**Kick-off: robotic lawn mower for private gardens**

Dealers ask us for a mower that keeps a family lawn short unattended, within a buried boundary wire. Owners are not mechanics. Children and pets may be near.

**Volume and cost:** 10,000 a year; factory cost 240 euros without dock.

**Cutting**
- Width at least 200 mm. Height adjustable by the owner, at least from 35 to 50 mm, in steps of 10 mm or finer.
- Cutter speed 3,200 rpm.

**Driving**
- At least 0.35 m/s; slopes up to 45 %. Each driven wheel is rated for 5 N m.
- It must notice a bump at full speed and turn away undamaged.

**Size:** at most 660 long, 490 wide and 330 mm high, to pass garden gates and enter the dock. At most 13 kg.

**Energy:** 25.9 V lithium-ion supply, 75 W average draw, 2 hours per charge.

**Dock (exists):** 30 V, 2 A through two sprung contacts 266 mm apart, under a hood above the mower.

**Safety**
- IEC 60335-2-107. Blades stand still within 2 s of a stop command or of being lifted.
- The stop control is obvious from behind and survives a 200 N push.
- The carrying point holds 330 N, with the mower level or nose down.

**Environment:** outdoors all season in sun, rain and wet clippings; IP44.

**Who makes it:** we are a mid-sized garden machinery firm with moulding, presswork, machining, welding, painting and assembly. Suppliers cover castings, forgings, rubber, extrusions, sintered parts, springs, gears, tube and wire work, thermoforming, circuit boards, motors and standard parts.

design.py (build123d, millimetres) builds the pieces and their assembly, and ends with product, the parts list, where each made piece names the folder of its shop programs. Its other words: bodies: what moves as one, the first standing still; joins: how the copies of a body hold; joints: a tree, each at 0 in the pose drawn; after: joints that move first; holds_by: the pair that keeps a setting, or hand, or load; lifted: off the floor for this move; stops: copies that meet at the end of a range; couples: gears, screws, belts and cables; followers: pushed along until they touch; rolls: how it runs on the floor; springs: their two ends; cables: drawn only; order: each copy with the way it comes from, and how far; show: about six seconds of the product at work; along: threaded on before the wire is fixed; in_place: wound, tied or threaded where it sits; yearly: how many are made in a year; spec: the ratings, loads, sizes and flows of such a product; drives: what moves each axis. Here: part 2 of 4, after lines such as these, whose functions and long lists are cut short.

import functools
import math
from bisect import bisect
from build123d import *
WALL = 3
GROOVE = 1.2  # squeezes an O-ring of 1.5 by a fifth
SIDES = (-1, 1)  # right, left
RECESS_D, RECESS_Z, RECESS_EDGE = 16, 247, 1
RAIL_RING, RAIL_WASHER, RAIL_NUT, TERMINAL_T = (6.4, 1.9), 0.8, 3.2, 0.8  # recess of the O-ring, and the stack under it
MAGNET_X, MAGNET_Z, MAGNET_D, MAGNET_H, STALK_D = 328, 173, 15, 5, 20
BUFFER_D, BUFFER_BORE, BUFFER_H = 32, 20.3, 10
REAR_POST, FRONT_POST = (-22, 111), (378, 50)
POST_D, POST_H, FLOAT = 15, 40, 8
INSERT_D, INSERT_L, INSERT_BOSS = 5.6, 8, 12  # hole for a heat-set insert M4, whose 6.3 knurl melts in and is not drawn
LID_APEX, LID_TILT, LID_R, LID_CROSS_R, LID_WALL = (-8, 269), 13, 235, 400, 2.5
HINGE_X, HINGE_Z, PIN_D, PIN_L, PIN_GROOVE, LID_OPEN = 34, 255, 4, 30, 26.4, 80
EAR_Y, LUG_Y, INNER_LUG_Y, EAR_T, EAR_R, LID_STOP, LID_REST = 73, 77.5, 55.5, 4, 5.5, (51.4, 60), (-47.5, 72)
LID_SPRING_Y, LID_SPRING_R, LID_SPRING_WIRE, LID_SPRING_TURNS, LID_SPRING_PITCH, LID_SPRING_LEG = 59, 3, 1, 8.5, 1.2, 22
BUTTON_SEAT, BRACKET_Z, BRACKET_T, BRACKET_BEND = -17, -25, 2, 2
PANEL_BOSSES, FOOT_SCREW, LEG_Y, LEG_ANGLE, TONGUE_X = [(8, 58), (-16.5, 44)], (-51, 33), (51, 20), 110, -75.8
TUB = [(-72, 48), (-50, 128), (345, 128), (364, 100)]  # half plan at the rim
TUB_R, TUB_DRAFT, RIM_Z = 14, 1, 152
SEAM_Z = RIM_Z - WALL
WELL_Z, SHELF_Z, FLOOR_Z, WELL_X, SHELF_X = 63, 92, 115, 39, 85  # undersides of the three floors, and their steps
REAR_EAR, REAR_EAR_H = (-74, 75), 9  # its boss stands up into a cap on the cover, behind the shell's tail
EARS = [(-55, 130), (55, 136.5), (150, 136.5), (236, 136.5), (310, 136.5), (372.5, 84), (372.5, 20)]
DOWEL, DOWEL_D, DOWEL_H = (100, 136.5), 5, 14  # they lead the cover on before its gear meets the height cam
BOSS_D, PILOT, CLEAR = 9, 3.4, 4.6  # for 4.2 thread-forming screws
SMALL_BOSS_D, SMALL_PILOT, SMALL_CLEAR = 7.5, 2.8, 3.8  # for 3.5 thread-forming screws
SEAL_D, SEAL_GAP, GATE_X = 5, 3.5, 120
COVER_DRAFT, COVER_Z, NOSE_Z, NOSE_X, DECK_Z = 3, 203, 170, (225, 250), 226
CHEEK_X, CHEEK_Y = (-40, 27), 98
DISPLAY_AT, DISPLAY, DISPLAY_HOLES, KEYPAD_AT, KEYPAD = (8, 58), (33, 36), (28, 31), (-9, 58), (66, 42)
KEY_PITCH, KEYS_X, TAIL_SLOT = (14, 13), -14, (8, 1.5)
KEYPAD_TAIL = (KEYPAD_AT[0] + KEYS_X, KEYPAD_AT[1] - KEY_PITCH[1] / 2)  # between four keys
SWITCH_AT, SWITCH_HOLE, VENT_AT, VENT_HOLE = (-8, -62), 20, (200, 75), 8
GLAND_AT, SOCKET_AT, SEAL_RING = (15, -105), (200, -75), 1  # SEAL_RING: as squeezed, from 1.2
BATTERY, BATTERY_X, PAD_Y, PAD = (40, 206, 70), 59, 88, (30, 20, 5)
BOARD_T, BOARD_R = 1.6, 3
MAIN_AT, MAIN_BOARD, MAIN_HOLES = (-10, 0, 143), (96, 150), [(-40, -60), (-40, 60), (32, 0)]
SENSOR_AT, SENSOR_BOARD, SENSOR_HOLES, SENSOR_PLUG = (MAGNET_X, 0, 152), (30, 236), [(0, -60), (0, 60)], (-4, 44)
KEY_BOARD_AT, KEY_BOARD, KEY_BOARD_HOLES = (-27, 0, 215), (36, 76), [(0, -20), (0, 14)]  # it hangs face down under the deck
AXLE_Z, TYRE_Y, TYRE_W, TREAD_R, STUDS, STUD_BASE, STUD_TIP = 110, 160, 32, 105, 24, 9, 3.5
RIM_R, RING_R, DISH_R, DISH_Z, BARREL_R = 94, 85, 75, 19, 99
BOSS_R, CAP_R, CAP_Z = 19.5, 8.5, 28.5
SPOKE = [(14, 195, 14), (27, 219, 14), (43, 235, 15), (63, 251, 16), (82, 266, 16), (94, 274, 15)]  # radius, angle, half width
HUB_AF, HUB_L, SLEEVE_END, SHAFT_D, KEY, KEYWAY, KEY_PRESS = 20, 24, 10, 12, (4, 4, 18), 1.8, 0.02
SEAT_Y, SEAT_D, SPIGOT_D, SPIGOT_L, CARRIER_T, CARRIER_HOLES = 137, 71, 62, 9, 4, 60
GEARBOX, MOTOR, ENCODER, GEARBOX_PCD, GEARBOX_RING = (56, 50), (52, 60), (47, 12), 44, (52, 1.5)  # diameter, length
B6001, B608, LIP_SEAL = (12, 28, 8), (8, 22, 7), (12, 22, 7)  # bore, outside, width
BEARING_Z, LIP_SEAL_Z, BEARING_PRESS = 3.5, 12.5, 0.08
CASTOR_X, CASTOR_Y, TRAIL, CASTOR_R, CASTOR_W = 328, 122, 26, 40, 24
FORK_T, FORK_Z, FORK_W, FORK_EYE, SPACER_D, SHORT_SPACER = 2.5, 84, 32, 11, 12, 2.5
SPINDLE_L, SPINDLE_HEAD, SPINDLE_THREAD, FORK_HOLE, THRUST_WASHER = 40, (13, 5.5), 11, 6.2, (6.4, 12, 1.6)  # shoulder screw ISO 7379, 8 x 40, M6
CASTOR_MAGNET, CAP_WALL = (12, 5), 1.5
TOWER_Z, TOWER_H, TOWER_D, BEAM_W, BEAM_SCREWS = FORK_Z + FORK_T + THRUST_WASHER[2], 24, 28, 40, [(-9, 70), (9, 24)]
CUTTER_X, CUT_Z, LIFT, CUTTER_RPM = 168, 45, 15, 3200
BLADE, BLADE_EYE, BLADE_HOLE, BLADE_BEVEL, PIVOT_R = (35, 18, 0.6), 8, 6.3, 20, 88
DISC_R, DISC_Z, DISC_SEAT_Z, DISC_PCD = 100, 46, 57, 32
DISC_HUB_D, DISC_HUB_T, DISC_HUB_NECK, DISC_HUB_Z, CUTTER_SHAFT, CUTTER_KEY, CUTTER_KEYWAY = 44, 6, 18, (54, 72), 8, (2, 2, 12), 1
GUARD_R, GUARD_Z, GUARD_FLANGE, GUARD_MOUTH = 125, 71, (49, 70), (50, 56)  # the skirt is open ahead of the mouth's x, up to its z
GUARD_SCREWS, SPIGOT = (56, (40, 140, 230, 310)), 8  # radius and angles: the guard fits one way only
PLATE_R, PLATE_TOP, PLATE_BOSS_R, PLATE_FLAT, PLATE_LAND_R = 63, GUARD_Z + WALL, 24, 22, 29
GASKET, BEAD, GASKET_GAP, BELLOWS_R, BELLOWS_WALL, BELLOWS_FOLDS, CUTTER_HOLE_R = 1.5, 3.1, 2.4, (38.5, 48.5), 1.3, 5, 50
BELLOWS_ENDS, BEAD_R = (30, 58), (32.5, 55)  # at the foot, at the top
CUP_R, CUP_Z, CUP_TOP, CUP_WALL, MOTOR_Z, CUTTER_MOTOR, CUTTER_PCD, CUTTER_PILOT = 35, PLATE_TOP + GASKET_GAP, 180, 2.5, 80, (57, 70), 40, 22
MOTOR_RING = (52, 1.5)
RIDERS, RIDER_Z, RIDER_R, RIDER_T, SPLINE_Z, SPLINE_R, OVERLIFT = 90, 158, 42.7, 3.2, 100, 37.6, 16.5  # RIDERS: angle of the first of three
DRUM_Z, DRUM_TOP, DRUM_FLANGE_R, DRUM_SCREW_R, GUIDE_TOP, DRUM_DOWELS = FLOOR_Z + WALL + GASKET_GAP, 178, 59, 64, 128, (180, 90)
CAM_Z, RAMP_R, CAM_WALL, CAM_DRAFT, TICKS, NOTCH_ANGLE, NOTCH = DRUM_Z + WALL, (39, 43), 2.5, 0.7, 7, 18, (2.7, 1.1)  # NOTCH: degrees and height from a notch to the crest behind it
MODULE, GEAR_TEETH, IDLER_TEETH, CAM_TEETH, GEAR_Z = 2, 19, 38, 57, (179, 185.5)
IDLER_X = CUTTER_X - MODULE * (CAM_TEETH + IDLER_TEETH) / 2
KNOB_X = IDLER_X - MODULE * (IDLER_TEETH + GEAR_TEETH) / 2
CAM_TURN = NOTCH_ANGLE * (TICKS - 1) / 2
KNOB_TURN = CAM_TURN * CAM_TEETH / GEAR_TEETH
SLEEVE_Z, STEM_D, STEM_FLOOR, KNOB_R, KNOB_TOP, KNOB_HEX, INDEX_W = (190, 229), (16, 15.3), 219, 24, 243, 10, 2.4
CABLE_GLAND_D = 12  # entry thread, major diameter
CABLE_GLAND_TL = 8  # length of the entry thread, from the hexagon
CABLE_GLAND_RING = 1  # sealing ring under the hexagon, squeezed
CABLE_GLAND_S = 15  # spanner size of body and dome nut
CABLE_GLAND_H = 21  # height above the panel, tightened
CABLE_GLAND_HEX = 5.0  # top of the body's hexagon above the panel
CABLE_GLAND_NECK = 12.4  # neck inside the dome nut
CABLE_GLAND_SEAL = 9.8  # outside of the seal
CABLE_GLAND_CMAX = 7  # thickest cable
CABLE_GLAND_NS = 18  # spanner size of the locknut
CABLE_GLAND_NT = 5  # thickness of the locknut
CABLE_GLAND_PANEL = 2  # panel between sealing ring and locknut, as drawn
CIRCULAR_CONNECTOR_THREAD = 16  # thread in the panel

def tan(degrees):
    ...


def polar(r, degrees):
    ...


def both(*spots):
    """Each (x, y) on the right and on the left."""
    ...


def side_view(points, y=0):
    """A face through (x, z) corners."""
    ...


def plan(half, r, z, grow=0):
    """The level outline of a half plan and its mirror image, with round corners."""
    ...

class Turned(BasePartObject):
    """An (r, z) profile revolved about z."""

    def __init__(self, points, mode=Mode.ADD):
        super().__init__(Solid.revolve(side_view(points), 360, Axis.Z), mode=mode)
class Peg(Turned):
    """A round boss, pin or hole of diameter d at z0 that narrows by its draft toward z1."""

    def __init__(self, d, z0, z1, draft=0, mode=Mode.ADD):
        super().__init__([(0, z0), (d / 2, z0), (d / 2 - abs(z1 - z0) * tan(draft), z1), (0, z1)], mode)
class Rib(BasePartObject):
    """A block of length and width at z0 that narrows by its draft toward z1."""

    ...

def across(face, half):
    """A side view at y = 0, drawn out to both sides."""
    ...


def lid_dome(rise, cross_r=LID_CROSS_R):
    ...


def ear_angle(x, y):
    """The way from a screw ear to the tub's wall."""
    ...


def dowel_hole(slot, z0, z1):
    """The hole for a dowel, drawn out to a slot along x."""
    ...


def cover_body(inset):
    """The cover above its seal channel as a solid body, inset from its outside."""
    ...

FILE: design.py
def make_cover():
    roof, ceiling, deck = RIM_Z + SEAL_GAP, COVER_Z - WALL, DECK_Z - WALL
    leg_z, stop_r, stop_z = HINGE_Z - LID_SPRING_R - LID_SPRING_WIRE / 2, BUFFER_D / 2 + FLOAT, MAGNET_Z + BUFFER_H
    with BuildPart() as cover:
        add(cover_body(0))
        extrude(plan(TUB, TUB_R, SEAM_Z, 3.6), roof + WALL - SEAM_Z, dir=(0, 0, 1), taper=1)
        with Locations((TONGUE_X - 1, 0)):  # slot for the bracket's tongue
            Rib(9, 2 * LEG_Y[1] + 4, SEAM_Z, RIM_Z, 0)
            with Locations((-BRACKET_T - 0.8, 0)):
                Rib(3, 2 * LEG_Y[1] + 3.6, RIM_Z, RIM_Z + 6, 1)
        for x, y in both(*EARS):
            with Locations(Location((x, y), ear_angle(x, y))):
                Peg(BOSS_D + 2, SEAM_Z, RIM_Z)
                with Locations((3.5, 0)):
                    Rib(7, BOSS_D + 2, SEAM_Z, RIM_Z, 0)
                Peg(CLEAR, SEAM_Z, RIM_Z, mode=Mode.SUBTRACT)
        for x, y in both(REAR_EAR):
            with Locations(Location((x, y), ear_angle(x, y))):
                Peg(BOSS_D + 5.6, SEAM_Z, RIM_Z + REAR_EAR_H, 1)
                with Locations((3.5, 0)):
                    Rib(7, BOSS_D + 5, SEAM_Z, roof + 2, 1)
                Peg(BOSS_D + 0.8, SEAM_Z, SEAM_Z + REAR_EAR_H, 1, mode=Mode.SUBTRACT)
                Peg(CLEAR, SEAM_Z, RIM_Z + REAR_EAR_H, mode=Mode.SUBTRACT)
        with Locations(*both(((DOWEL[0] + GATE_X) / 2, DOWEL[1]))):  # tabs for the tub's dowels; one takes the mould's gate
            Rib(GATE_X - DOWEL[0] + 16, BOSS_D + 2, SEAM_Z, RIM_Z, 0)
        for (x, y), slot in zip(both(DOWEL), (0, 1.5)):
            with Locations(Location((x, y), 90)):
                add(dowel_hole(slot, SEAM_Z, RIM_Z), mode=Mode.SUBTRACT)
        with Locations(*both(FRONT_POST)):
            Rib(24, POST_D + 10, SEAM_Z, RIM_Z, 0)
            with Locations(*both((-2, POST_D / 2 + 3.5))):
                Rib(20, 2.2, RIM_Z, roof + 2)
            Peg(4.5, SEAM_Z, RIM_Z, mode=Mode.SUBTRACT)
        add(cover_body(WALL), mode=Mode.SUBTRACT)
        with BuildPart(mode=Mode.SUBTRACT):  # channel for the seal cord
            extrude(plan(TUB, TUB_R, SEAM_Z, 1.3), roof - SEAM_Z, dir=(0, 0, 1), taper=1)
            extrude(plan(TUB, TUB_R, roof, -WALL - 1.2), roof - SEAM_Z, dir=(0, 0, -1), taper=1, mode=Mode.SUBTRACT)
        with Locations(*both(REAR_POST)):
            Peg(POST_D, COVER_Z - 1, RECESS_Z - WALL - POST_H)
            Peg(INSERT_BOSS, COVER_Z - 1, COVER_Z - 12, 1)
            Peg(INSERT_D, COVER_Z + 1, COVER_Z - 9.5, mode=Mode.SUBTRACT)
        with Locations(*both(FOOT_SCREW)):
            Peg(SMALL_BOSS_D, deck + 1, DECK_Z - 12, 1)
            Peg(SMALL_PILOT, DECK_Z, DECK_Z - 9.5, mode=Mode.SUBTRACT)
        with Locations((KNOB_X, 0)):  # sleeve of the height knob, with the seat of its O-ring
            Peg(22.4, deck + 1, SLEEVE_Z[0], 0.5)
            Peg(23, deck + 1, SLEEVE_Z[1], 1)
            Turned([(0, SLEEVE_Z[0]), (STEM_D[0] / 2 + 0.15, SLEEVE_Z[0]), (STEM_D[1] / 2 + 0.15, SLEEVE_Z[1] - 2.8), (STEM_D[1] / 2 + 1.65, SLEEVE_Z[1] - 2.8), (STEM_D[1] / 2 + 1.65, SLEEVE_Z[1]), (0, SLEEVE_Z[1])], mode=Mode.SUBTRACT)
            with Locations((-KNOB_R - 4, 0)):
                Rib(7, INDEX_W, DECK_Z - 1, DECK_Z + 3.5)  # index of the height scale, and the knob's stop
        with Locations((IDLER_X, 0)):  # journal of the idler, with a cross as its shoulder
            Rib(2.2, 241, ceiling + 1, ceiling - 10)
            for angle in (45, 135):
                Rib(22, 2.2, ceiling + 1, GEAR_Z[1] + 0.3, angle=angle)
            Peg(BOSS_D + 0.4, ceiling + 1, GEAR_Z[0] - 0.1, 0.5)
            Peg(PILOT + 0.15, GEAR_Z[0] - 0.1, ceiling, 0.5, mode=Mode.SUBTRACT)
        with Locations((CUTTER_X, 0)):  # fins that keep the cup and its cam in when the mower is turned over
            with PolarLocations(CUP_R + 5, 4, 45):
                Rib(20, 2.2, ceiling + 1, CUP_TOP + OVERLIFT)
            with PolarLocations(RAMP_R[1] + 6.5, 4, 45):
                Rib(11, 2.3, ceiling + 1, GEAR_Z[1] + 0.8)
        for x, y in KEY_BOARD_HOLES:
            with Locations((KEY_BOARD_AT[0] + x, KEY_BOARD_AT[1] - y)):
                Peg(SMALL_BOSS_D, deck + 1, KEY_BOARD_AT[2], 1)
                Peg(SMALL_PILOT, KEY_BOARD_AT[2], deck + 0.8, mode=Mode.SUBTRACT)
        with Locations(*both((BATTERY_X, PAD_Y))):  # crosses that hold the battery down
            for length, angle in ((PAD[0] - 2, 0), (PAD[1] - 2, 90)):
                Rib(length, 2.2, ceiling + 1, SHELF_Z + WALL + BATTERY[2] + 0.7 * PAD[2], angle=angle)
        for x, y in both((HINGE_X, LUG_Y), (HINGE_X, INNER_LUG_Y)):
            with Locations((x, y)):
                Rib(2 * EAR_R + 0.6, EAR_T + 0.4, DECK_Z - 1, HINGE_Z)
            with Locations(Plane((x, y, HINGE_Z), z_dir=(0, 1, 0))):
                Peg(2 * EAR_R - 1, -1.8, 1.8)
                Peg(PIN_D + 0.25, -EAR_T, EAR_T, mode=Mode.SUBTRACT)
        with BuildPart():  # rests, 1 under the shut lid, so that it can be pressed past its catch
            with Locations(*both(LID_REST)):
                Rib(8, 2.6, DECK_Z - 1, HINGE_Z)
            add(lid_dome(-LID_WALL - 1), mode=Mode.INTERSECT)
        with BuildPart():  # cheeks: a shell that is pushed sideways meets them before the lid
            with Locations(*both(*[(x, CHEEK_Y - 7.5) for x in CHEEK_X])):
                Rib(3, 16, COVER_Z - 1, HINGE_Z + 10)
            add(lid_dome(-LID_WALL - 2), mode=Mode.INTERSECT)
            add(cover_body(WALL / 2), mode=Mode.SUBTRACT)
        with Locations((HINGE_X - LID_SPRING_LEG + 3, -LID_SPRING_Y)):
            Rib(2.6, 9, DECK_Z - 1, leg_z)  # seat of the lid spring
        with Locations(*both((LID_STOP[0] - 5.5, LID_STOP[1]))):
            Rib(11, 2.4, COVER_Z - 1, DECK_Z - 0.5)  # the open lid's front edge stops here
        with BuildPart():  # ring that stops the shell's buffer all round, with gussets and a drain
            with Locations((MAGNET_X, 0)):
                Turned([(stop_r + r, z) for r, z in ((-0.08, NOSE_Z - 1), (3, NOSE_Z - 1), (2.8, stop_z), (0.05, stop_z))])
                with PolarLocations(stop_r + 6, 8, 36, 288, endpoint=True):
                    Rib(9, 2.4, NOSE_Z - 1, stop_z)
                Turned([(0, NOSE_Z - 1), (stop_r + 10, NOSE_Z - 1), (stop_r + 10, NOSE_Z + 1), (stop_r + 4, stop_z), (0, stop_z)], mode=Mode.INTERSECT)
                with Locations((stop_r, 0)):
                    Rib(12, 4, stop_z, NOSE_Z - 1, 2, mode=Mode.SUBTRACT)
        with Locations(DISPLAY_AT):
            Rib(16, 26, deck, DECK_Z, 0, mode=Mode.SUBTRACT)
            with GridLocations(*DISPLAY_HOLES, 2, 2):
                Peg(4.6, deck + 1, deck - 4, 1)
                Peg(1.75, deck - 4, deck + 1.9, mode=Mode.SUBTRACT)
        with Locations(KEYPAD_TAIL):
            Rib(*TAIL_SLOT, deck, DECK_Z, 0, mode=Mode.SUBTRACT)  # slot for the keypad's bare tail, 5 ways at 1 mm
        with Locations(SWITCH_AT):
            Peg(SWITCH_HOLE, deck, DECK_Z, mode=Mode.SUBTRACT)
            Peg(SWITCH_HOLE + 6, deck, deck + 0.5 + SEAL_RING, mode=Mode.SUBTRACT)
        with Locations(VENT_AT):
            Peg(VENT_HOLE, ceiling, COVER_Z, mode=Mode.SUBTRACT)
        with Locations(GLAND_AT):
            Peg(CABLE_GLAND_D + 0.2, ceiling, COVER_Z, mode=Mode.SUBTRACT)
            Peg(CABLE_GLAND_D + 10, ceiling, COVER_Z - CABLE_GLAND_PANEL, mode=Mode.SUBTRACT)
        with Locations(SOCKET_AT):
            Peg(CIRCULAR_CONNECTOR_THREAD + 0.2, ceiling, COVER_Z, mode=Mode.SUBTRACT)
    return cover.part


def make_chassis_seal():
    path = plan(TUB, TUB_R, RIM_Z + SEAL_GAP - SEAL_D / 2, -WALL / 2).outer_wire()
    with BuildPart() as seal:
        with BuildSketch(Plane(path @ 0, z_dir=path % 0)):
            Circle(SEAL_D / 2)
        sweep(path=path)
    return seal.part


def make_battery_pad():
    with BuildPart() as pad:
        with BuildSketch():
            RectangleRounded(PAD[0], PAD[1], 3)
        extrude(amount=PAD[2])
    return pad.part


def bare_board(size, holes):
    with BuildPart() as board:
        with BuildSketch():
            RectangleRounded(*size, BOARD_R)
            with Locations(*holes):
                Circle(SMALL_CLEAR / 2, mode=Mode.SUBTRACT)
        extrude(amount=BOARD_T)
    return board.part


def make_main_board():
    return bare_board(MAIN_BOARD, MAIN_HOLES)


def make_sensor_board():
    return bare_board(SENSOR_BOARD, SENSOR_HOLES)


def make_key_board():
    return bare_board(KEY_BOARD, KEY_BOARD_HOLES)


# ================================================================ drive

def spoke(inset):
    """A swept spoke that rises from the dish, or the hollow behind it."""
    line = Edge.make_spline([Vector(*polar(r, a)) for r, a, _ in SPOKE], parameters=list(range(len(SPOKE))))
    wires = []
    for k, (r, a, half) in enumerate(SPOKE):
        at = Vector(*polar(r, a))
        side = line.tangent_at(at).cross(Vector(0, 0, 1))
        top, crest = TYRE_W - 1 - inset, (half - 8 - k / 2) - inset / 2
        corners = [(-half - 2 + 1.2 * inset, DISH_Z - 1 - inset), (-crest - 4, top - 4), (-crest - 2, top), (0, top), (crest + 2, top), (crest + 4, top - 4), (half + 2 - 1.2 * inset, DISH_Z - 1 - inset)]
        points = [at + side * u + Vector(0, 0, z) for u, z in corners]
        wires.append(Wire([Edge.make_bspline(points, [0, 0, 0, 1, 2, 3, 4, 5, 5, 5], 2), Edge.make_line(points[-1], points[0])]))
    return Solid.make_loft(wires)


def wheel_face():
    """The wheel's outer profile, from the screw's recess to the inner edge of its barrel."""
    return [(0, CAP_Z), (CAP_R - 0.2, CAP_Z), (CAP_R, TYRE_W), (BOSS_R - 0.6, TYRE_W), (BOSS_R + 0.2, TYRE_W - 0.6), (BOSS_R + 4, DISH_Z), (DISH_R, DISH_Z), (RING_R - 1, TYRE_W - 4), (RING_R, TYRE_W), (RIM_R, TYRE_W), (RIM_R + 0.1, TYRE_W - 4), (BARREL_R, TYRE_W - 4), (BARREL_R + 0.4, WALL)]


def wheel_back():
    """The profile of the room behind the dish."""
    return [(0, CAP_Z - WALL), (CAP_R + 2.6, CAP_Z - WALL), (CAP_R + 2.8, TYRE_W - WALL), (BOSS_R - 2, TYRE_W - WALL), (BOSS_R + 2, DISH_Z - WALL), (DISH_R + 1.3, DISH_Z - WALL), (RING_R + 1.8, TYRE_W - 5.5), (RING_R + 2.5, TYRE_W - WALL), (RIM_R - 2.8, TYRE_W - WALL), (RIM_R - 2.6, TYRE_W - 7), (BARREL_R - 2.8, TYRE_W - 7), (BARREL_R - 2.4, WALL)]


def make_wheel():
    with BuildPart() as wheel:
        Turned([*wheel_face(), (0, WALL)])
        with BuildPart():
            with PolarLocations(0, 3):
                add(spoke(0))
            Turned([(BOSS_R - 4, 0), (RING_R + 3, 0), (RING_R + 3, TYRE_W), (BOSS_R - 4, TYRE_W)], mode=Mode.INTERSECT)
        with BuildPart(mode=Mode.SUBTRACT):
            with PolarLocations(0, 3):
                add(spoke(WALL))
            Turned([(BOSS_R - 3, 0), (RING_R + 3.5, 0), (RING_R + 3, TYRE_W), (BOSS_R - 3, TYRE_W)], mode=Mode.INTERSECT)
            Turned([*wheel_back(), (0, WALL)])
            Peg(HUB_AF + 8, TYRE_W, SLEEVE_END, 0.6, mode=Mode.SUBTRACT)  # sleeve on the hexagon hub, and its ribs
            with PolarLocations(BARREL_R / 2 + 4, 6, 5):
                Rib(BARREL_R - 8, 2.2, TYRE_W, SLEEVE_END + 1, mode=Mode.SUBTRACT)
        with BuildSketch(Plane.XY.offset(SLEEVE_END)):
            RegularPolygon(HUB_AF / 2 + 0.17, 6, major_radius=False)
        extrude(amount=HUB_L - SLEEVE_END, taper=0.6, mode=Mode.SUBTRACT)
        Peg(6.6, HUB_L, CAP_Z, mode=Mode.SUBTRACT)
    return wheel.part


def make_tyre():
    middle, tip = TYRE_W / 2, AXLE_Z - 0.05
    with BuildPart() as tyre:
        Turned([*wheel_face()[-4:], (BARREL_R - 2.4, WALL), (BARREL_R - 2.5, 0), (TREAD_R - 2, 0), (TREAD_R - 0.2, 1.5), (TREAD_R, middle), (TREAD_R - 0.2, TYRE_W - 2), (TREAD_R - 2, TYRE_W - 0.5)])
        for face, end, phase in ((TYRE_W - 0.6, TYRE_W - 2, 0), (0.1, 0.6, 180 / STUDS)):
            ends = [Wire.make_polygon([(TREAD_R - 2, -STUD_BASE / 2 + k, z0), (tip - k, -STUD_TIP / 2 + k, z1), (tip - k, STUD_TIP / 2 - k, z1), (TREAD_R - 2, STUD_BASE / 2 - k, z0)]) for k, z0, z1 in ((0, middle, middle), (0.2, face, end))]
            with PolarLocations(0, STUDS, phase):
                add(Solid.make_loft(ends, ruled=True))
    return tyre.part


def make_drive_hub():
    with BuildPart() as hub:
        with BuildSketch():
            RegularPolygon(HUB_AF / 2, 6, major_radius=False)
        extrude(amount=HUB_L)
        Turned([(0, 0), (HUB_AF / 2 - 0.2, 0), (HUB_AF / 2 + 2, 2.2), (HUB_AF / 2 + 2, HUB_L - 2.2), (HUB_AF / 2 - 0.2, HUB_L), (0, HUB_L)], mode=Mode.INTERSECT)
        Turned([(0, 0), (SHAFT_D / 2 + 0.5, 0), (SHAFT_D / 2, 0.5), (SHAFT_D / 2, HUB_L), (0, HUB_L)], mode=Mode.SUBTRACT)
        with Locations(((SHAFT_D / 2 + KEYWAY) / 2, 0)):
            Rib(SHAFT_D / 2 + KEYWAY, KEY[0], 0, HUB_L, 0, mode=Mode.SUBTRACT)  # keyway to DIN 6885
        with Locations(Plane((0, 0, SLEEVE_END / 2), z_dir=(0, 1, 0))):
            Peg(4, 0, HUB_AF, mode=Mode.SUBTRACT)  # M4 for the set screw
    return hub.part


def ring_groove(size, face, way):
    """The groove for an O-ring in a face, to be revolved."""
    return [(sum(size) / 2 + r, face + way * z) for r, z in ((-1.05, 0), (-0.95, GROOVE), (0.95, GROOVE), (1.05, 0))]


def make_motor_carrier():
    seat, seal, step, lip = (B6001[1] - BEARING_PRESS) / 2, LIP_SEAL[1] / 2, BEARING_Z + B6001[2], LIP_SEAL_Z + LIP_SEAL[2]
    with BuildPart() as carrier:
        with BuildSketch():
            RectangleRounded(CARRIER_HOLES + 12, CARRIER_HOLES + 12, 6)
        extrude(amount=CARRIER_T, taper=1)
        Turned([(0, 0), (seat + 3.2, 0), (seat + 3, step + 2.5), (seal + 3.2, step + 2.5), (seal + 3, lip + 2), (0, lip + 2)])
        Turned([(GEARBOX[0] / 2 + 0.2, 0), (SPIGOT_D / 2, 0), (SPIGOT_D / 2, -3.5), (SPIGOT_D / 2 - 0.1, 1 - SPIGOT_L), (SPIGOT_D / 2 - 0.7, -SPIGOT_L), (GEARBOX[0] / 2 + 0.35, -SPIGOT_L)])
        with PolarLocations(seat + 11, 4, 45):
            Rib(19, 2.4, CARRIER_T - 1, CARRIER_T + 6, 1)
        Turned([(0, 0), (seat + 0.6, 0), (seat + 0.25, 0.4), (seat + 0.18, BEARING_Z), (seat, BEARING_Z + 0.6), (seat, step), (seal + 0.5, step), (seal, step + 0.8), (seal, lip), (SHAFT_D / 2 + 1.5, lip), (SHAFT_D / 2 + 1.5, lip + 2), (0, lip + 2)], mode=Mode.SUBTRACT)
        Turned(ring_groove(GEARBOX_RING, 0, 1), mode=Mode.SUBTRACT)  # outside the screw holes
        with PolarLocations(GEARBOX_PCD / 2, 4):
            Peg(5.5, 0, CARRIER_T, mode=Mode.SUBTRACT)
        with GridLocations(CARRIER_HOLES, CARRIER_HOLES, 2, 2):
            Peg(CLEAR, 0, CARRIER_T, mode=Mode.SUBTRACT)
    return carrier.part


SHAFT_L = TYRE_Y + HUB_L - SEAT_Y
WHEEL_KEY_AT = (SHAFT_D / 2 - 2.4, SHAFT_L - HUB_L / 2)  # radius of the seat's floor, and z
CUTTER_KEY_AT = (CUTTER_SHAFT / 2 - 1.1, sum(DISC_HUB_Z) / 2)


def make_gear_motor():
    can, rear = -GEARBOX[1] - MOTOR[1], -GEARBOX[1] - MOTOR[1] - ENCODER[1]
    with BuildPart() as motor:
        Turned([(0, rear), (ENCODER[0] / 2 - 2, rear), (ENCODER[0] / 2, rear + 2), (ENCODER[0] / 2, can), (MOTOR[0] / 2, can), (MOTOR[0] / 2, -GEARBOX[1]), (GEARBOX[0] / 2, -GEARBOX[1]), (GEARBOX[0] / 2, 0), (B6001[1] / 2 - 0.03, 0), (B6001[1] / 2 - 0.03, BEARING_Z), (12, BEARING_Z), (12, 2), (0, 2)])
        Peg(SHAFT_D + 0.1, 2, -20, mode=Mode.SUBTRACT)
        with PolarLocations(GEARBOX_PCD / 2, 4):
            Peg(5, 0, -10, mode=Mode.SUBTRACT)
    return motor.part


def key_solid(size, r, z, less=0):
    """A round-ended parallel key that lies along z from radius r outward, or its tighter seat."""
    with BuildPart() as key:
        with BuildSketch(Plane.YZ.offset(r)):
            with Locations((0, z)):
                SlotOverall(size[2] - less, size[0] - less, rotation=90)
        extrude(amount=size[1])
    return key.part


def make_gear_motor_shaft():
    with BuildPart() as shaft:
        Turned([(0, -20), (SHAFT_D / 2, -20), (SHAFT_D / 2, SHAFT_L - 1), (SHAFT_D / 2 - 0.6, SHAFT_L), (0, SHAFT_L)])
        Peg(6, SHAFT_L, SHAFT_L - 16, mode=Mode.SUBTRACT)
        add(key_solid(KEY, *WHEEL_KEY_AT, KEY_PRESS), mode=Mode.SUBTRACT)
    return shaft.part


def make_wheel_key():
    return key_solid(KEY, *WHEEL_KEY_AT)


# ================================================================ castors

def castor_bore(z0, z1):
    """Seats for a 608 bearing at each end of a tube, to be revolved."""
    r, w, middle = (B608[1] - BEARING_PRESS) / 2, B608[2], (z0 + z1) / 2
    return [(0, z0), (r + 0.3, z0), (r, z0 + 2), (r, z0 + w), (r - 1, z0 + w), (r - 1.2, middle), (r - 1, z1 - w), (r, z1 - w), (r, z1 - 2), (r + 0.3, z1), (0, z1)]


def make_castor_beam():
    plate, low = FLOOR_Z - WALL, FLOOR_Z - 17
    with BuildPart() as beam:
        with BuildSketch(Plane.XY.offset(FLOOR_Z)):
            SlotCenterToCenter(2 * CASTOR_Y, BEAM_W, rotation=90)
        extrude(amount=low - FLOOR_Z, taper=1)
        with BuildSketch(Plane.XY.offset(low)):
            SlotCenterToCenter(2 * CASTOR_Y, BEAM_W - 5.2, rotation=90)
        extrude(amount=plate - low, taper=1, mode=Mode.SUBTRACT)
        with Locations(*both((0, 46), (0, 88))):
            Rib(BEAM_W - 3, 2, plate + 1, low + 2)
        with Locations(*both((0, CASTOR_Y))):
            Peg(TOWER_D + 0.6, plate + 1, TOWER_Z, 1)
            Turned(castor_bore(TOWER_Z, TOWER_Z + TOWER_H), mode=Mode.SUBTRACT)
            Peg(B608[1] + 1.2, FLOOR_Z, TOWER_Z + TOWER_H, 5, mode=Mode.SUBTRACT)
        with Locations(*both(*BEAM_SCREWS)):
            Peg(CLEAR, FLOOR_Z, plate, mode=Mode.SUBTRACT)
    return beam.part


FORK_INSIDE = CASTOR_W / 2 + SHORT_SPACER
FORK_DROP = FORK_Z - FORK_T - CASTOR_R  # from the end of the bend down to the axle


def fork_leg():
    """One leg as (x, distance down from the bend) corners; its end is an arc about the axle."""
    (xa, da), (xb, db) = (polar(FORK_EYE, a) for a in (38, 213))
    return [(FORK_W / 2, 0), (FORK_W / 2, 6), (xa - TRAIL, FORK_DROP + da), (xb - TRAIL, FORK_DROP + db), (-FORK_W / 2, 6), (-FORK_W / 2, 0)]


def make_castor_fork():
    knee = FORK_Z - FORK_T
    with BuildPart() as fork:
        with BuildSketch(Plane.YZ):
            with Locations((0, FORK_Z + FORK_T)):
                RectangleRounded(2 * (FORK_INSIDE + FORK_T), 30, 2 * FORK_T, align=(Align.CENTER, Align.MAX))
            with Locations((0, FORK_Z)):
                RectangleRounded(2 * FORK_INSIDE, 30, FORK_T, align=(Align.CENTER, Align.MAX), mode=Mode.SUBTRACT)
            split(bisect_by=Plane.XZ.offset(-knee), keep=Keep.BOTTOM)
        extrude(amount=FORK_W / 2, both=True)
        leg = [(x, knee - down) for x, down in fork_leg()]
        with BuildSketch(Plane.XZ.offset(FORK_INSIDE), Plane.XZ.offset(-FORK_INSIDE - FORK_T)):
            with BuildLine():
                Polyline(*leg[3:], *leg[:3])
                ThreePointArc(leg[2], (-TRAIL, CASTOR_R - FORK_EYE), leg[3])
            make_face()
            with Locations((-TRAIL, CASTOR_R)):
                Circle(B608[0] / 2 + 0.1, mode=Mode.SUBTRACT)
        extrude(amount=FORK_T)
        Peg(FORK_HOLE, FORK_Z, FORK_Z + FORK_T, mode=Mode.SUBTRACT)
    return fork.part


def make_magnet_cap():
    """It is pressed over the spindle's knurled head, whose top lies at z = 0, and shuts the magnet in."""
    grip, low, r, top = SPINDLE_HEAD[0] / 2 - 0.05, 0.5 - SPINDLE_HEAD[1], CASTOR_MAGNET[0] / 2 + 0.12, CASTOR_MAGNET[1] + 0.1
    with BuildPart() as cap:
        Turned([(0, top), (r - 0.08, top), (r, -0.1), (grip, -0.45), (grip, -3.4), (grip + 0.3, low), (grip + CAP_WALL + 0.2, low), (grip + CAP_WALL - 0.2, top + 1), (grip + 0.7, top + CAP_WALL), (0, top + CAP_WALL)])
    return cap.part


def make_castor_wheel():
    w, r, hub = CASTOR_W / 2, CASTOR_R, TOWER_D / 2
    with BuildPart() as wheel:
        with BuildSketch(Plane.XZ):
            with BuildLine():
                Polyline((r - 2, w), (r - 4.4, w), (r - 3.6, WALL / 2), (hub + 0.1, WALL / 2), (hub - 0.1, w), (0, w), (0, -w), (hub - 0.1, -w), (hub + 0.1, -WALL / 2), (r - 3.6, -WALL / 2), (r - 4.4, -w), (r - 2, -w))
                ThreePointArc((r - 2, -w), (r, 0), (r - 2, w))
            make_face()
        revolve()
        with PolarLocations((hub + r) / 2 - 2, 6):
            for s in SIDES:
                Rib(r - hub - 1, 2, 0, s * (w - 3), 1)
        Turned(castor_bore(-w, w), mode=Mode.SUBTRACT)
    return wheel.part


# ================================================================ cutter and height unit (origin on their own axes)

def cup_r(z):
    return CUP_R + (z - CUP_Z) * tan(0.5)


def flatted_boss(play, z0, z1):
    """The boss of the motor plate, or its hole in the cup; the flat takes the motor's torque."""
    with BuildPart() as boss:
        Peg(2 * (PLATE_BOSS_R + play), z0, z1, 2)
        with Locations((PLATE_FLAT + play + 10, 0)):
            Rib(20, 40, z0, z1, -2, mode=Mode.SUBTRACT)
    return boss.part


def cable_notch():
    """The way out of the cup for the motor's cable."""
    with BuildPart() as notch:
        with Locations((0, -CUP_R)):
            Rib(14, 18, CUP_TOP, GEAR_Z[1] - OVERLIFT, 3)
    return notch.part

def rider():
    """One of the three lugs by which the cup hangs on the cam's ramps; it points along +x."""
    r, flare = RIDER_T / 2, (CUP_TOP - RIDER_Z) * tan(0.5)
    with BuildPart() as lug:
        with BuildSketch(Plane.YZ.offset(CUP_R - 1)):
            with BuildLine():
                Polyline((-r, RIDER_Z + r), (-r - flare, CUP_TOP), (r + flare, CUP_TOP), (r, RIDER_Z + r))
                ThreePointArc((r, RIDER_Z + r), (0, RIDER_Z), (-r, RIDER_Z + r))
            make_face()
        extrude(amount=RIDER_R - CUP_R + 2)
        Peg(2 * (RIDER_R + flare), CUP_TOP, RIDER_Z, 0.55, mode=Mode.INTERSECT)
    return lug.part


def make_motor_cup():
    with BuildPart() as cup:
        Turned([(0, CUP_Z), (CUP_R, CUP_Z), (cup_r(CUP_TOP), CUP_TOP), (0, CUP_TOP)])
        with PolarLocations(0, 3, RIDERS):
            add(rider())
            with Locations((SPLINE_R - 2, 0)):
                Rib(4.8, RIDER_T, CUP_TOP, SPLINE_Z)  # it runs in the drum's guide
        Turned([(0, MOTOR_Z), (cup_r(MOTOR_Z) - CUP_WALL, MOTOR_Z), (cup_r(CUP_TOP) - CUP_WALL, CUP_TOP), (0, CUP_TOP)], mode=Mode.SUBTRACT)
        add([cable_notch(), flatted_boss(0.15, PLATE_TOP, MOTOR_Z)], mode=Mode.SUBTRACT)
        Turned(ring_groove(MOTOR_RING, MOTOR_Z, -1), mode=Mode.SUBTRACT)
    return cup.part


def guard_screws():
    return [polar(GUARD_SCREWS[0], a) for a in GUARD_SCREWS[1]]


def make_motor_plate():
    """It is screwed to the motor metal on metal, squeezes both seals of the cup's floor, and sheds the motor's heat into the disc's draught."""
    land, pilot = CUP_Z - 0.1, CUTTER_PILOT / 2 + 0.15
    with BuildPart() as plate:
        Turned([(0, GUARD_Z), (PLATE_R, GUARD_Z), (PLATE_R - 0.2, PLATE_TOP), (PLATE_LAND_R + 0.3, PLATE_TOP), (PLATE_LAND_R, land), (0, land)])
        add(flatted_boss(0, PLATE_TOP, MOTOR_Z))
        with Locations((PLATE_R - 2, 0)):
            Rib(6, 14, GUARD_Z, PLATE_TOP, 0)  # flat for the die's gate
        with PolarLocations((PLATE_BOSS_R + GUARD_FLANGE[0]) / 2 + 0.5, 12, 15):
            Rib(GUARD_FLANGE[0] - PLATE_BOSS_R - 4, 2.6, GUARD_Z + 1, GUARD_Z - 5, 3)
        with Locations(*guard_screws()):
            Peg(SPIGOT + 0.3, GUARD_Z + 1, GUARD_Z - WALL, 3)
            Peg(4, GUARD_Z - WALL, PLATE_TOP, mode=Mode.SUBTRACT)  # M4
        Turned([(0, GUARD_Z), (pilot + 0.6, GUARD_Z), (pilot, MOTOR_Z), (0, MOTOR_Z)], mode=Mode.SUBTRACT)
        with PolarLocations(pilot + 2, 4):
            Rib(13, 15, GUARD_Z, MOTOR_Z - WALL, 4, mode=Mode.SUBTRACT)
        with PolarLocations(CUTTER_PCD / 2, 4, 45):
            Peg(5.2, GUARD_Z, MOTOR_Z, 2.5, mode=Mode.SUBTRACT)
    return plate.part


def make_drum():
    floor, bore = FLOOR_Z + WALL, RAMP_R[1] + CAM_WALL + 0.3
    with BuildPart() as drum:
        Peg(2 * DRUM_FLANGE_R, DRUM_Z, CAM_Z)
        with PolarLocations(DRUM_SCREW_R - 2, 4, 45):
            Rib(16, 13, DRUM_Z, CAM_Z, 0)
        with PolarLocations(DRUM_SCREW_R, 4, 45):
            Peg(BOSS_D + 1, DRUM_Z, floor)
            Peg(CLEAR, floor, CAM_Z, mode=Mode.SUBTRACT)
        for angle, slot in zip(DRUM_DOWELS, (0, 1.5)):
            with PolarLocations(DRUM_SCREW_R, 1, angle):
                Rib(13, 12, DRUM_Z, CAM_Z, 0)
                add(dowel_hole(slot, DRUM_Z, CAM_Z), mode=Mode.SUBTRACT)
        Peg(2 * bore + 7, CAM_Z, DRUM_TOP, 0.6)
        with PolarLocations(bore + 6, 4, 45):
            Rib(10, 2.2, CAM_Z, CAM_Z + 22)
        Peg(2 * (bore + (DRUM_TOP - CAM_Z) * tan(CAM_DRAFT)), DRUM_TOP, CAM_Z, CAM_DRAFT, mode=Mode.SUBTRACT)
        Peg(2 * RAMP_R[0] - 0.6, CAM_Z, GUIDE_TOP, 2)  # it centres the cam's foot, and guides and keys the cup
        Peg(2 * cup_r(GUIDE_TOP + LIFT) + 0.5, GUIDE_TOP, DRUM_Z, 0.5, mode=Mode.SUBTRACT)
        with PolarLocations(RAMP_R[0] - 3, 3, RIDERS):
            Rib(5.8, RIDER_T - 0.2, GUIDE_TOP, DRUM_Z, mode=Mode.SUBTRACT)
    return drum.part


def cam_cone(r):
    """A drafted round of radius r at the cam's foot."""
    return Solid.make_cone(r, r + (GEAR_Z[1] - CAM_Z) * tan(CAM_DRAFT), GEAR_Z[1] - CAM_Z, Plane.XY.offset(CAM_Z))


def ramp_line():
    """A ramp as (angle, z), from its low end up: a notch for each tick, in which a rider's round foot sits."""
    (back, crest), low, rise = NOTCH, RIDER_Z - LIFT - 0.27, 2 * LIFT / (TICKS - 1)
    line = [(CAM_TURN - k * NOTCH_ANGLE + a, low + k * rise + z) for k in range(TICKS) for a, z in ((back, crest), (0, 0))]
    return [(CAM_TURN + 1.4 * back, low + 1.4 * crest), *line[1:], (-CAM_TURN - 1.4 * back, low + 2 * LIFT + 1.4 * crest)]


def ramp_side(line, end):
    """All between a ramp's line and the height end, with draft on both end walls."""
    sections = []
    for k, (angle, z) in enumerate(line):
        lean = abs(end - z) * tan(0.7) * ((k == 0) - (k == len(line) - 1))
        sections.append(Wire.make_polygon([(RAMP_R[0] - 5, 0, z), (RAMP_R[1] + 8, 0, z), (RAMP_R[1] + 8, lean, end), (RAMP_R[0] - 5, lean, end)]).rotate(Axis.Z, angle))
    return Solid.make_loft(sections, ruled=True)


def make_height_cam():
    """A sleeve that turns round the cup; its wall steps out along three notched ramps."""
    (z0, z1), line, outside = GEAR_Z, ramp_line(), RAMP_R[1] + CAM_WALL
    under_line = [(angle, z - WALL) for angle, z in ((line[0][0] + 6, line[1][1]), *line[1:-1], (line[-1][0] - 0.4, line[-2][1]))]
    with BuildPart() as cam:
        add(cam_cone(outside))
        extrude(gear_face(CAM_TEETH, z0, 0), z1 - z0, dir=(0, 0, 1))
        Turned([(outside + 0.9, z0 + CAM_WALL), (MODULE * (CAM_TEETH / 2 - 2.5), z0 + CAM_WALL), (MODULE * (CAM_TEETH / 2 - 2.45), z1), (outside + 0.8, z1)], mode=Mode.SUBTRACT)
        with PolarLocations(0, 3, RIDERS):
            add(ramp_side(line, z1 + 1) & cam_cone(RAMP_R[1]), mode=Mode.SUBTRACT)
            add(ramp_side(under_line, CAM_Z) - cam_cone(RAMP_R[0] + CAM_WALL), mode=Mode.SUBTRACT)
        add(cam_cone(RAMP_R[0]), mode=Mode.SUBTRACT)
    return cam.part


def bellows_line():
    """The middle of the bellows' wall, from the motor plate up to the tub's floor."""
    z0, z1, n = PLATE_TOP + GASKET + 2, FLOOR_Z - 1, 2 * BELLOWS_FOLDS - 1
    return [(BELLOWS_R[0], PLATE_TOP + GASKET), *((BELLOWS_R[k % 2], z0 + (z1 - z0) * k / n) for k in range(n + 1)), (BELLOWS_R[1], FLOOR_Z + WALL)]


def make_bellows():
    """Flat, deep folds in 50 Shore A, so that the cutter's own weight draws it out to the lowest notch"""
    line, floor, t, (foot, rim) = bellows_line(), FLOOR_Z + WALL, BELLOWS_WALL, BELLOWS_ENDS
    outer, inner = [(r + t, z) for r, z in line], [(r - t, z) for r, z in line]
    with BuildPart() as bellows:
        with BuildSketch(Plane.XZ) as section:
            Polygon((foot, PLATE_TOP), (outer[0][0], PLATE_TOP), *outer[1:], (rim, floor), (rim, floor + GASKET), (inner[-1][0], floor + GASKET), *inner[-2::-1], (foot, PLATE_TOP + GASKET), align=None)
            fillet(section.vertices().filter_by_position(Axis.Y, line[2][1] - 1, line[-2][1] + 1), 0.5)
            for r, z in zip(BEAD_R, (PLATE_TOP, floor)):  # a bead on each flange seals
                Polygon((r - 1.8, z + 1), (r + 1.8, z + 1), (r + 0.7, z + BEAD), (r - 0.7, z + BEAD), align=None)
        revolve()
    return bellows.part


def guard_line(inset):
    return [(0, GUARD_Z - inset), (GUARD_FLANGE[1] - inset / 8, GUARD_Z - inset), (GUARD_R - 12 - inset / 3, CUT_Z + 19 - inset), (GUARD_R - 2 - inset, CUT_Z + 13 - inset / 2), (GUARD_R - inset, CUT_Z - 2)]


def guard_mouth():
    """The open front of the skirt, through which the grass reaches the blades upright."""
    x, z = GUARD_MOUTH
    return across(side_view([(x - 15, z - 15), (x, z), (2 * GUARD_R, z), (2 * GUARD_R, z - 15)]), 2 * GUARD_R)


def make_blade_guard():
    with BuildPart() as guard:
        Turned(guard_line(0) + guard_line(WALL)[::-1])
        add(guard_mouth(), mode=Mode.SUBTRACT)
        Peg(2 * GUARD_FLANGE[0], GUARD_Z, GUARD_Z - WALL, mode=Mode.SUBTRACT)
        with Locations(*guard_screws()):
            Peg(SPIGOT + 1, GUARD_Z, GUARD_Z - WALL, mode=Mode.SUBTRACT)
    return guard.part


def disc_line(down):
    return [(0, DISC_SEAT_Z - down), (28 - down / 8, DISC_SEAT_Z - down), (70 - down / 8, DISC_Z + WALL - down), (DISC_R, DISC_Z + WALL - down)]


def make_blade_disc():
    top = DISC_Z + WALL
    with BuildPart() as disc:
        Turned(disc_line(0) + disc_line(WALL)[::-1])
        with PolarLocations(PIVOT_R, 3):
            Peg(INSERT_BOSS, top, DISC_Z + INSERT_L, 1)
            Peg(INSERT_D, DISC_Z, DISC_Z + INSERT_L, mode=Mode.SUBTRACT)
        Peg(DISC_HUB_NECK + 0.1, DISC_SEAT_Z, DISC_SEAT_Z - WALL, mode=Mode.SUBTRACT)
        with PolarLocations(DISC_PCD / 2, 3, 60):
            Peg(4.5, DISC_SEAT_Z, DISC_SEAT_Z - WALL, mode=Mode.SUBTRACT)
    return disc.part


def disc_hub_line():
    """The hub's outer profile, from its lower face at z = 0."""
    neck, r, z0, top = DISC_HUB_NECK / 2, DISC_HUB_D / 2, DISC_SEAT_Z - DISC_HUB_Z[0], DISC_HUB_Z[1] - DISC_HUB_Z[0]
    return [(neck - 0.5, 0), (neck, 0.5), (neck, z0), (r - 0.5, z0), (r, z0 + 0.5), (r, z0 + DISC_HUB_T - 0.5), (r - 0.5, z0 + DISC_HUB_T), (neck, z0 + DISC_HUB_T), (neck, top - 0.5), (neck - 0.5, top)]


def make_disc_hub():
    top, r = DISC_HUB_Z[1] - DISC_HUB_Z[0], CUTTER_SHAFT / 2
    with BuildPart() as hub:
        Turned([(r, 0), *disc_hub_line(), (r + 0.3, top), (r, top - 0.3)])
        with Locations(((r + CUTTER_KEYWAY) / 2, 0)):
            Rib(r + CUTTER_KEYWAY, CUTTER_KEY[0], 0, top, 0, mode=Mode.SUBTRACT)  # keyway to DIN 6885
        with PolarLocations(DISC_PCD / 2, 3, 60):
            Peg(4, 0, top, mode=Mode.SUBTRACT)  # M4
    return hub.part


def make_blade():
    length, width, t = BLADE
    with BuildPart() as blade:
        with BuildSketch():
            with Locations((length / 2 - BLADE_EYE, 0)):
                RectangleRounded(length, width, 1)
            Circle(BLADE_HOLE / 2, mode=Mode.SUBTRACT)
        extrude(amount=t)
        for s in SIDES:  # both long edges cut
            edge = Face(Wire.make_polygon([(-length, s * width / 2, 0), (-length, s * width / 2, t), (-length, s * (width / 2 - t / tan(BLADE_BEVEL)), t)]))
            extrude(edge, 2 * length, dir=(1, 0, 0), mode=Mode.SUBTRACT)
    return blade.part


def make_cutter_motor():
    r, top = CUTTER_MOTOR[0] / 2, MOTOR_Z + CUTTER_MOTOR[1]
    with BuildPart() as motor:
        Turned([(0, MOTOR_Z - 2), (CUTTER_PILOT / 2, MOTOR_Z - 2), (CUTTER_PILOT / 2, MOTOR_Z), (r, MOTOR_Z), (r, top - 16), (r - 1, top - 16), (r - 1, top - 2), (r - 3, top), (0, top)])
        Peg(10.1, MOTOR_Z - 2, MOTOR_Z + 30, mode=Mode.SUBTRACT)
        with PolarLocations(CUTTER_PCD / 2, 4, 45):
            Peg(4, MOTOR_Z, MOTOR_Z + 8, mode=Mode.SUBTRACT)
    return motor.part


def make_cutter_shaft():
    r, (low, shoulder) = CUTTER_SHAFT / 2, DISC_HUB_Z
    with BuildPart() as shaft:
        Turned([(0, low + 0.5), (r - 0.4, low + 0.5), (r, low + 1), (r, shoulder), (5, shoulder), (5, MOTOR_Z + 30), (0, MOTOR_Z + 30)])
        Peg(4, low, low + 12, mode=Mode.SUBTRACT)
        add(key_solid(CUTTER_KEY, *CUTTER_KEY_AT, KEY_PRESS), mode=Mode.SUBTRACT)
    return shaft.part


def make_cutter_key():
    return key_solid(CUTTER_KEY, *CUTTER_KEY_AT)


def gear_face(teeth, z, phase):
    """Involute teeth of 20 degrees, with 0.25 of backlash on each gear."""
    pitch = MODULE * teeth / 2
    base, root, tip = pitch * math.cos(math.radians(20)), pitch - 1.3 * MODULE, pitch + MODULE
    involute = lambda r: math.sqrt(max(r * r / base ** 2 - 1, 0)) - math.acos(min(base / r, 1))
    half = lambda r: math.degrees((MODULE * math.pi / 2 - 0.25) / (2 * pitch) + involute(pitch) - involute(r))
    low, edges = max(base, root), []
    for k in range(teeth):
        a = phase + 360 * k / teeth
        at = lambda r, s, a=a: (*polar(r, a + s * half(r)), z)
        edges += [Edge.make_three_point_arc(at(low, s), at((low + tip) / 2, s), at(tip, s)) for s in SIDES]
        edges += [Edge.make_line(at(root, s), at(low, s)) for s in SIDES if low > root]
        edges += [Edge.make_line(at(tip, -1), at(tip, 1)), Edge.make_line(at(root, 1), at(root, -1, a + 360 / teeth))]
    return Face(Wire(edges))


def make_height_gear():
    (z0, z1), rim = GEAR_Z, MODULE * (GEAR_TEETH / 2 - 2.5)
    with BuildPart() as gear:
        extrude(gear_face(GEAR_TEETH, z0, 180 / GEAR_TEETH), z1 - z0, dir=(0, 0, 1))
        Peg(2 * rim, z1, z0 + 2.5, 1, mode=Mode.SUBTRACT)
        Turned([(0, z0 + 1), (9.6, z0 + 1), (9.5, SLEEVE_Z[0] - 0.4), (STEM_D[0] / 2, SLEEVE_Z[0] - 0.4), (STEM_D[1] / 2, SLEEVE_Z[1] - 1), (STEM_D[1] / 2 - 0.6, SLEEVE_Z[1]), (0, SLEEVE_Z[1])])
        Peg(12, z0, STEM_FLOOR - 2.5, 1, mode=Mode.SUBTRACT)
        Peg(SMALL_CLEAR, STEM_FLOOR - 3, STEM_FLOOR, mode=Mode.SUBTRACT)
        with BuildSketch(Plane.XY.offset(SLEEVE_Z[1])):
            RegularPolygon(KNOB_HEX / 2 + 0.1, 6, major_radius=False)
        extrude(amount=STEM_FLOOR - SLEEVE_Z[1], taper=0.6, mode=Mode.SUBTRACT)
    return gear.part


def make_idler():
    (z0, z1), rim, tip = GEAR_Z, MODULE * (IDLER_TEETH / 2 - 2.5), MODULE * (IDLER_TEETH / 2 + 1)
    with BuildPart() as idler:
        extrude(gear_face(IDLER_TEETH, z0, 0), z1 - z0, dir=(0, 0, 1))
        Turned([(tip - 3, z0), (tip + 1, z0), (tip + 1, z0 + 2.4)], mode=Mode.SUBTRACT)  # the teeth lead in as the cover goes on
        Peg(2 * rim, z1, z0 + 2.5, 1, mode=Mode.SUBTRACT)
        Peg(BOSS_D + 5.4, z0 + 2, z1, 1)
        Peg(BOSS_D + 0.5, z1, z0, 0.5, mode=Mode.SUBTRACT)
    return idler.part


def make_height_knob():
    top = KNOB_TOP - 2.4
    with BuildPart() as knob:
        Turned([(0, KNOB_TOP), (16, KNOB_TOP), (17.5, KNOB_TOP - 1.5), (18, DECK_Z + 3.5), (KNOB_R, DECK_Z + 3.5), (KNOB_R, DECK_Z + 1), (15.6, DECK_Z + 1), (15.2, top), (0, top)])
        corners = [Vector(r, s * -INDEX_W / 2, DECK_Z + 1).rotate(Axis.Z, s * (180 - KNOB_TURN)) for s, r in ((-1, 20), (-1, KNOB_R + 4), (1, KNOB_R + 4), (1, 20))]
        extrude(Face(Wire.make_polygon(corners)), 2.5, dir=(0, 0, 1))  # tab that meets the index at both ends of the scale
        with PolarLocations(17.5, 12, 15):
            Peg(3, DECK_Z + 3, KNOB_TOP - 2, 1)  # ribs for the fingers
        Turned([(8.5, SLEEVE_Z[1]), (10.2, SLEEVE_Z[1]), (10.4, top + 1), (8.3, top + 1)])
        with BuildSketch(Plane.XY.offset(top + 1)):
            RegularPolygon(KNOB_HEX / 2 + (top + 1 - SLEEVE_Z[1]) * tan(0.6), 6, major_radius=False)
        extrude(amount=STEM_FLOOR - top - 1, taper=0.6)
        Peg(SMALL_PILOT + 0.15, STEM_FLOOR, top, 0.8, mode=Mode.SUBTRACT)
        with PolarLocations(KNOB_R - 2, TICKS, 180 - KNOB_TURN, 2 * KNOB_TURN, endpoint=True):
            Rib(5, 1, DECK_Z + 3.5, DECK_Z + 3, 0, mode=Mode.SUBTRACT)  # a tick for each 5 mm of cutting height
    return knob.part


# ================================================================ bought parts

def ring(bore, outside, width):
    with BuildPart() as part:
        Turned([(bore / 2, 0), (outside / 2, 0), (outside / 2, width), (bore / 2, width)])
    return part.part


def o_ring(bore, cord):
    with BuildPart() as part:
        Torus((bore + cord) / 2, cord / 2)
    return part.part


def tapping_screw(d, length, head, height):
    with BuildPart() as screw:
        Turned([(0, -length), (0.1 * d, -length), (d / 2, 0.8 * d - length), (d / 2, 0), (head / 2, 0), (head / 2, 0.55 * height), (0.33 * head, height), (0, height)])
        for angle in (0, 90):
            Rib(0.5 * head, 0.9, height, height / 2, 8, angle, mode=Mode.SUBTRACT)
    return screw.part


def socket_screw(d, length, head, key):
    """head: its (r, z) profile from the bearing face up."""
    top = head[-1][1]
    with BuildPart() as screw:
        Turned([(0, -length), (0.4 * d, -length), (d / 2, 0.1 * d - length), (d / 2, 0), *head, (0, top)])
        with BuildSketch(Plane.XY.offset(top)):
            RegularPolygon(key / 2, 6, major_radius=False)
        extrude(amount=-0.6 * top, mode=Mode.SUBTRACT)
    return screw.part


def cap_screw(d, length, head, key):
    return socket_screw(d, length, [(head / 2, 0), (head / 2, 0.9 * d), (head / 2 - 0.1 * d, d)], key)


def button_screw(length):
    """ISO 7380, M4."""
    return socket_screw(4, length, [(3.8, 0), (3.8, 0.35), (3.3, 1.1), (2.5, 1.8), (1.6, 2.2)], 2.5)


def make_set_screw():
    """ISO 4026, M4 x 4."""
    with BuildPart() as screw:
        Turned([(0, -4), (1.5, -4), (2, -3.5), (2, 0), (0, 0)])
        with BuildSketch():
            RegularPolygon(1, 6, major_radius=False)
        extrude(amount=-1.5, mode=Mode.SUBTRACT)
    return screw.part


def hexagon_bolt(length):
    """ISO 4017, M8."""
    with BuildPart() as bolt:
        Turned([(0, -length), (3.2, -length), (4, 0.8 - length), (4, 0), (0, 0)])
        with BuildSketch():
            RegularPolygon(6.5, 6, major_radius=False)
        extrude(amount=5.3)
    return bolt.part


def nut(d, flats, height, collar=0):
    with BuildPart() as part:
        with BuildSketch():
            RegularPolygon(flats / 2, 6, major_radius=False)
        extrude(amount=height)
        if collar:
            Peg(0.94 * flats, height, collar, 15)
        Peg(d, 0, max(height, collar), mode=Mode.SUBTRACT)
    return part.part


def make_blade_screw():
    with BuildPart() as screw:
        Turned([(0, -10), (1.6, -10), (2, -9.6), (2, -1), (3, -1), (3, 0), (5.5, 0), (5.5, 1), (4, 2.4), (0, 2.4)])
        with BuildSketch(Plane.XY.offset(2.4)):
            RegularPolygon(1.5, 6, major_radius=False)
        extrude(amount=-1.8, mode=Mode.SUBTRACT)
    return screw.part


def make_castor_spindle():
    """Its head bears on z = 0."""
    (head, height), end = SPINDLE_HEAD, -SPINDLE_L - SPINDLE_THREAD
    with BuildPart() as screw:
        Turned([(0, end), (2.4, end), (3, end + 0.6), (3, -SPINDLE_L), (B608[0] / 2 - 0.02, -SPINDLE_L), (B608[0] / 2 - 0.02, 0), (head / 2, 0), (head / 2, height - 0.5), (head / 2 - 0.5, height), (0, height)])
        with BuildSketch(Plane.XY.offset(height)):
            RegularPolygon(2, 6, major_radius=False)
        extrude(amount=-3.3, mode=Mode.SUBTRACT)
    return screw.part


def make_lip_seal():
    bore, r, width = LIP_SEAL[0] / 2, LIP_SEAL[1] / 2, LIP_SEAL[2]
    with BuildPart() as seal:
        Turned([(bore, 0), (r, 0), (r, width), (r - 1.5, width), (r - 1.5, 1.5), (bore + 1.8, 1.5), (bore + 1.8, width - 1.5), (bore, width - 1.5)])
    return seal.part


def make_insert():
    with BuildPart() as insert:
        Turned([(2, 0), (INSERT_D / 2, 0), (INSERT_D / 2, -INSERT_L), (2, -INSERT_L)])
    return insert.part


def make_post_foot():
    """The buffer's plate with the M4 stud, which points down."""
    with BuildPart() as plate:
        Turned([(0, -8), (2, -8), (2, 0), (POST_D / 2, 0), (POST_D / 2, 2), (0, 2)])
    return plate.part


def make_post_rubber():
    with BuildPart() as rubber:
        Turned([(0, 2), (POST_D / 2, 2), (POST_D / 2 - 1.5, 8), (POST_D / 2 - 1.5, POST_H - 8), (POST_D / 2, POST_H - 2), (3.5, POST_H - 2), (3.5, POST_H - 8), (0, POST_H - 8)])
    return rubber.part


def make_post_head():
    """The buffer's plate with the M4 hole."""
    with BuildPart() as plate:
        Turned([(0, POST_H - 8), (3.5, POST_H - 8), (3.5, POST_H - 2), (POST_D / 2, POST_H - 2), (POST_D / 2, POST_H), (2, POST_H), (2, POST_H - 7), (0, POST_H - 7)])
    return plate.part


def make_ring_terminal():
    with BuildPart() as terminal:
        Peg(8, 0, TERMINAL_T)
        with Locations((7, 0)):
            Rib(10, 3.5, 0, TERMINAL_T, 0)
        with Locations(Plane((7, 0, -1), z_dir=(1, 0, 0))):
            Peg(3.4, 0, 6)
        Peg(4.3, 0, TERMINAL_T, mode=Mode.SUBTRACT)
    return terminal.part


def clevis_pin(d, length, groove, groove_d, groove_w):
    """Its groove takes an E-clip DIN 6799."""
    r = d / 2
    with BuildPart() as pin:
        Turned([(0, d / 4), (1.5 * r, d / 4), (1.5 * r, 0), (r, 0), (r, -groove), (groove_d / 2, -groove), (groove_d / 2, -groove - groove_w), (r, -groove - groove_w), (r, 0.5 - length), (r - 0.5, -length), (0, -length)])
    return pin.part


def e_clip(groove_d, outside, thickness):
    with BuildPart() as clip:
        with BuildSketch():
            Circle(outside / 2)
            Circle(groove_d / 2, mode=Mode.SUBTRACT)
            Rectangle(outside, 0.84 * groove_d, align=(Align.MIN, Align.CENTER), mode=Mode.SUBTRACT)
        extrude(amount=thickness)
    return clip.part


def cable_gland_helper(s, z, h):
    with BuildPart() as hexagon:
        with Locations((0, 0, z)):
            Cylinder(0.578 * s, h, align=(Align.CENTER, Align.CENTER, Align.MIN))
        chamfer(hexagon.faces().sort_by(Axis.Z)[-1].edges(), 0.05 * s)
        with BuildSketch(Plane.XY.offset(z)):
            RegularPolygon(s / 2, 6, major_radius=False)
        extrude(amount=h, mode=Mode.INTERSECT)
    return hexagon.part


def make_cable_gland_body():
    r, top, end = CABLE_GLAND_D / 2, 0.66 * CABLE_GLAND_H, CABLE_GLAND_RING - CABLE_GLAND_TL
    with BuildPart() as body:
        add(cable_gland_helper(CABLE_GLAND_S, CABLE_GLAND_RING, CABLE_GLAND_HEX - CABLE_GLAND_RING))
        with BuildSketch(Plane.XZ):  # entry thread below, neck for the dome nut above
            Polygon((0, end), (r - 0.7, end), (r, end + 0.7), (r, CABLE_GLAND_RING + 0.5), (CABLE_GLAND_NECK / 2, CABLE_GLAND_RING + 0.5), (CABLE_GLAND_NECK / 2, top), (0, top), align=None)
        revolve(axis=Axis.Z)
        with BuildSketch(Plane.XZ):  # cable bore, and the pocket of the seal
            Polygon((0, -CABLE_GLAND_TL - 1), (CABLE_GLAND_CMAX / 2 + 0.4, -CABLE_GLAND_TL - 1), (CABLE_GLAND_CMAX / 2 + 0.4, CABLE_GLAND_HEX), (CABLE_GLAND_SEAL / 2, CABLE_GLAND_HEX), (CABLE_GLAND_SEAL / 2, top + 1), (0, top + 1), align=None)
        revolve(axis=Axis.Z, mode=Mode.SUBTRACT)
    return body.part


def make_cable_gland_seal():
    with BuildPart() as seal:
        with BuildSketch(Plane.XZ):
            Polygon((CABLE_GLAND_CMAX / 2, CABLE_GLAND_HEX), (CABLE_GLAND_SEAL / 2 - 0.05, CABLE_GLAND_HEX), (CABLE_GLAND_SEAL / 2 - 0.05, 0.7 * CABLE_GLAND_H), (CABLE_GLAND_CMAX / 2 + 0.6, 0.93 * CABLE_GLAND_H), (CABLE_GLAND_CMAX / 2, 0.93 * CABLE_GLAND_H), align=None)
        revolve(axis=Axis.Z)
        with BuildSketch():  # the sealing ring under the hexagon
            Circle(CABLE_GLAND_S / 2)
            Circle(CABLE_GLAND_D / 2 + 0.1, mode=Mode.SUBTRACT)
        extrude(amount=CABLE_GLAND_RING)
    return seal.part


def make_cable_gland_dome_nut():
    low, mouth = CABLE_GLAND_HEX + 1, CABLE_GLAND_CMAX / 2 + 0.7
    with BuildPart() as nut:
        add(cable_gland_helper(CABLE_GLAND_S, low, 0.64 * CABLE_GLAND_H - low))
        with BuildSketch(Plane.XZ):  # the rounded dome
            with BuildLine():
                Polyline((0, low), (0.48 * CABLE_GLAND_S, low), (0.48 * CABLE_GLAND_S, 0.7 * CABLE_GLAND_H))
                RadiusArc((0.48 * CABLE_GLAND_S, 0.7 * CABLE_GLAND_H), (mouth + 0.5, CABLE_GLAND_H), -0.42 * CABLE_GLAND_S)
                Polyline((mouth + 0.5, CABLE_GLAND_H), (0, CABLE_GLAND_H), (0, low))
            make_face()
        revolve(axis=Axis.Z)
        with BuildSketch(Plane.XZ):  # thread, then the cone that squeezes the seal
            Polygon((0, low - 1), (CABLE_GLAND_NECK / 2 + 0.05, low - 1), (CABLE_GLAND_NECK / 2 + 0.05, 0.67 * CABLE_GLAND_H), (CABLE_GLAND_SEAL / 2, 0.7 * CABLE_GLAND_H + 0.1), (mouth, 0.93 * CABLE_GLAND_H), (mouth, CABLE_GLAND_H + 1), (0, CABLE_GLAND_H + 1), align=None)
        revolve(axis=Axis.Z, mode=Mode.SUBTRACT)
    return nut.part


def make_cable_gland_locknut():
    with BuildPart() as nut:
        add(cable_gland_helper(CABLE_GLAND_NS, CABLE_GLAND_PANEL, CABLE_GLAND_NT), rotation=(180, 0, 0))
        Cylinder(CABLE_GLAND_D / 2 + 0.05, 4 * CABLE_GLAND_H, mode=Mode.SUBTRACT)
    return nut.part
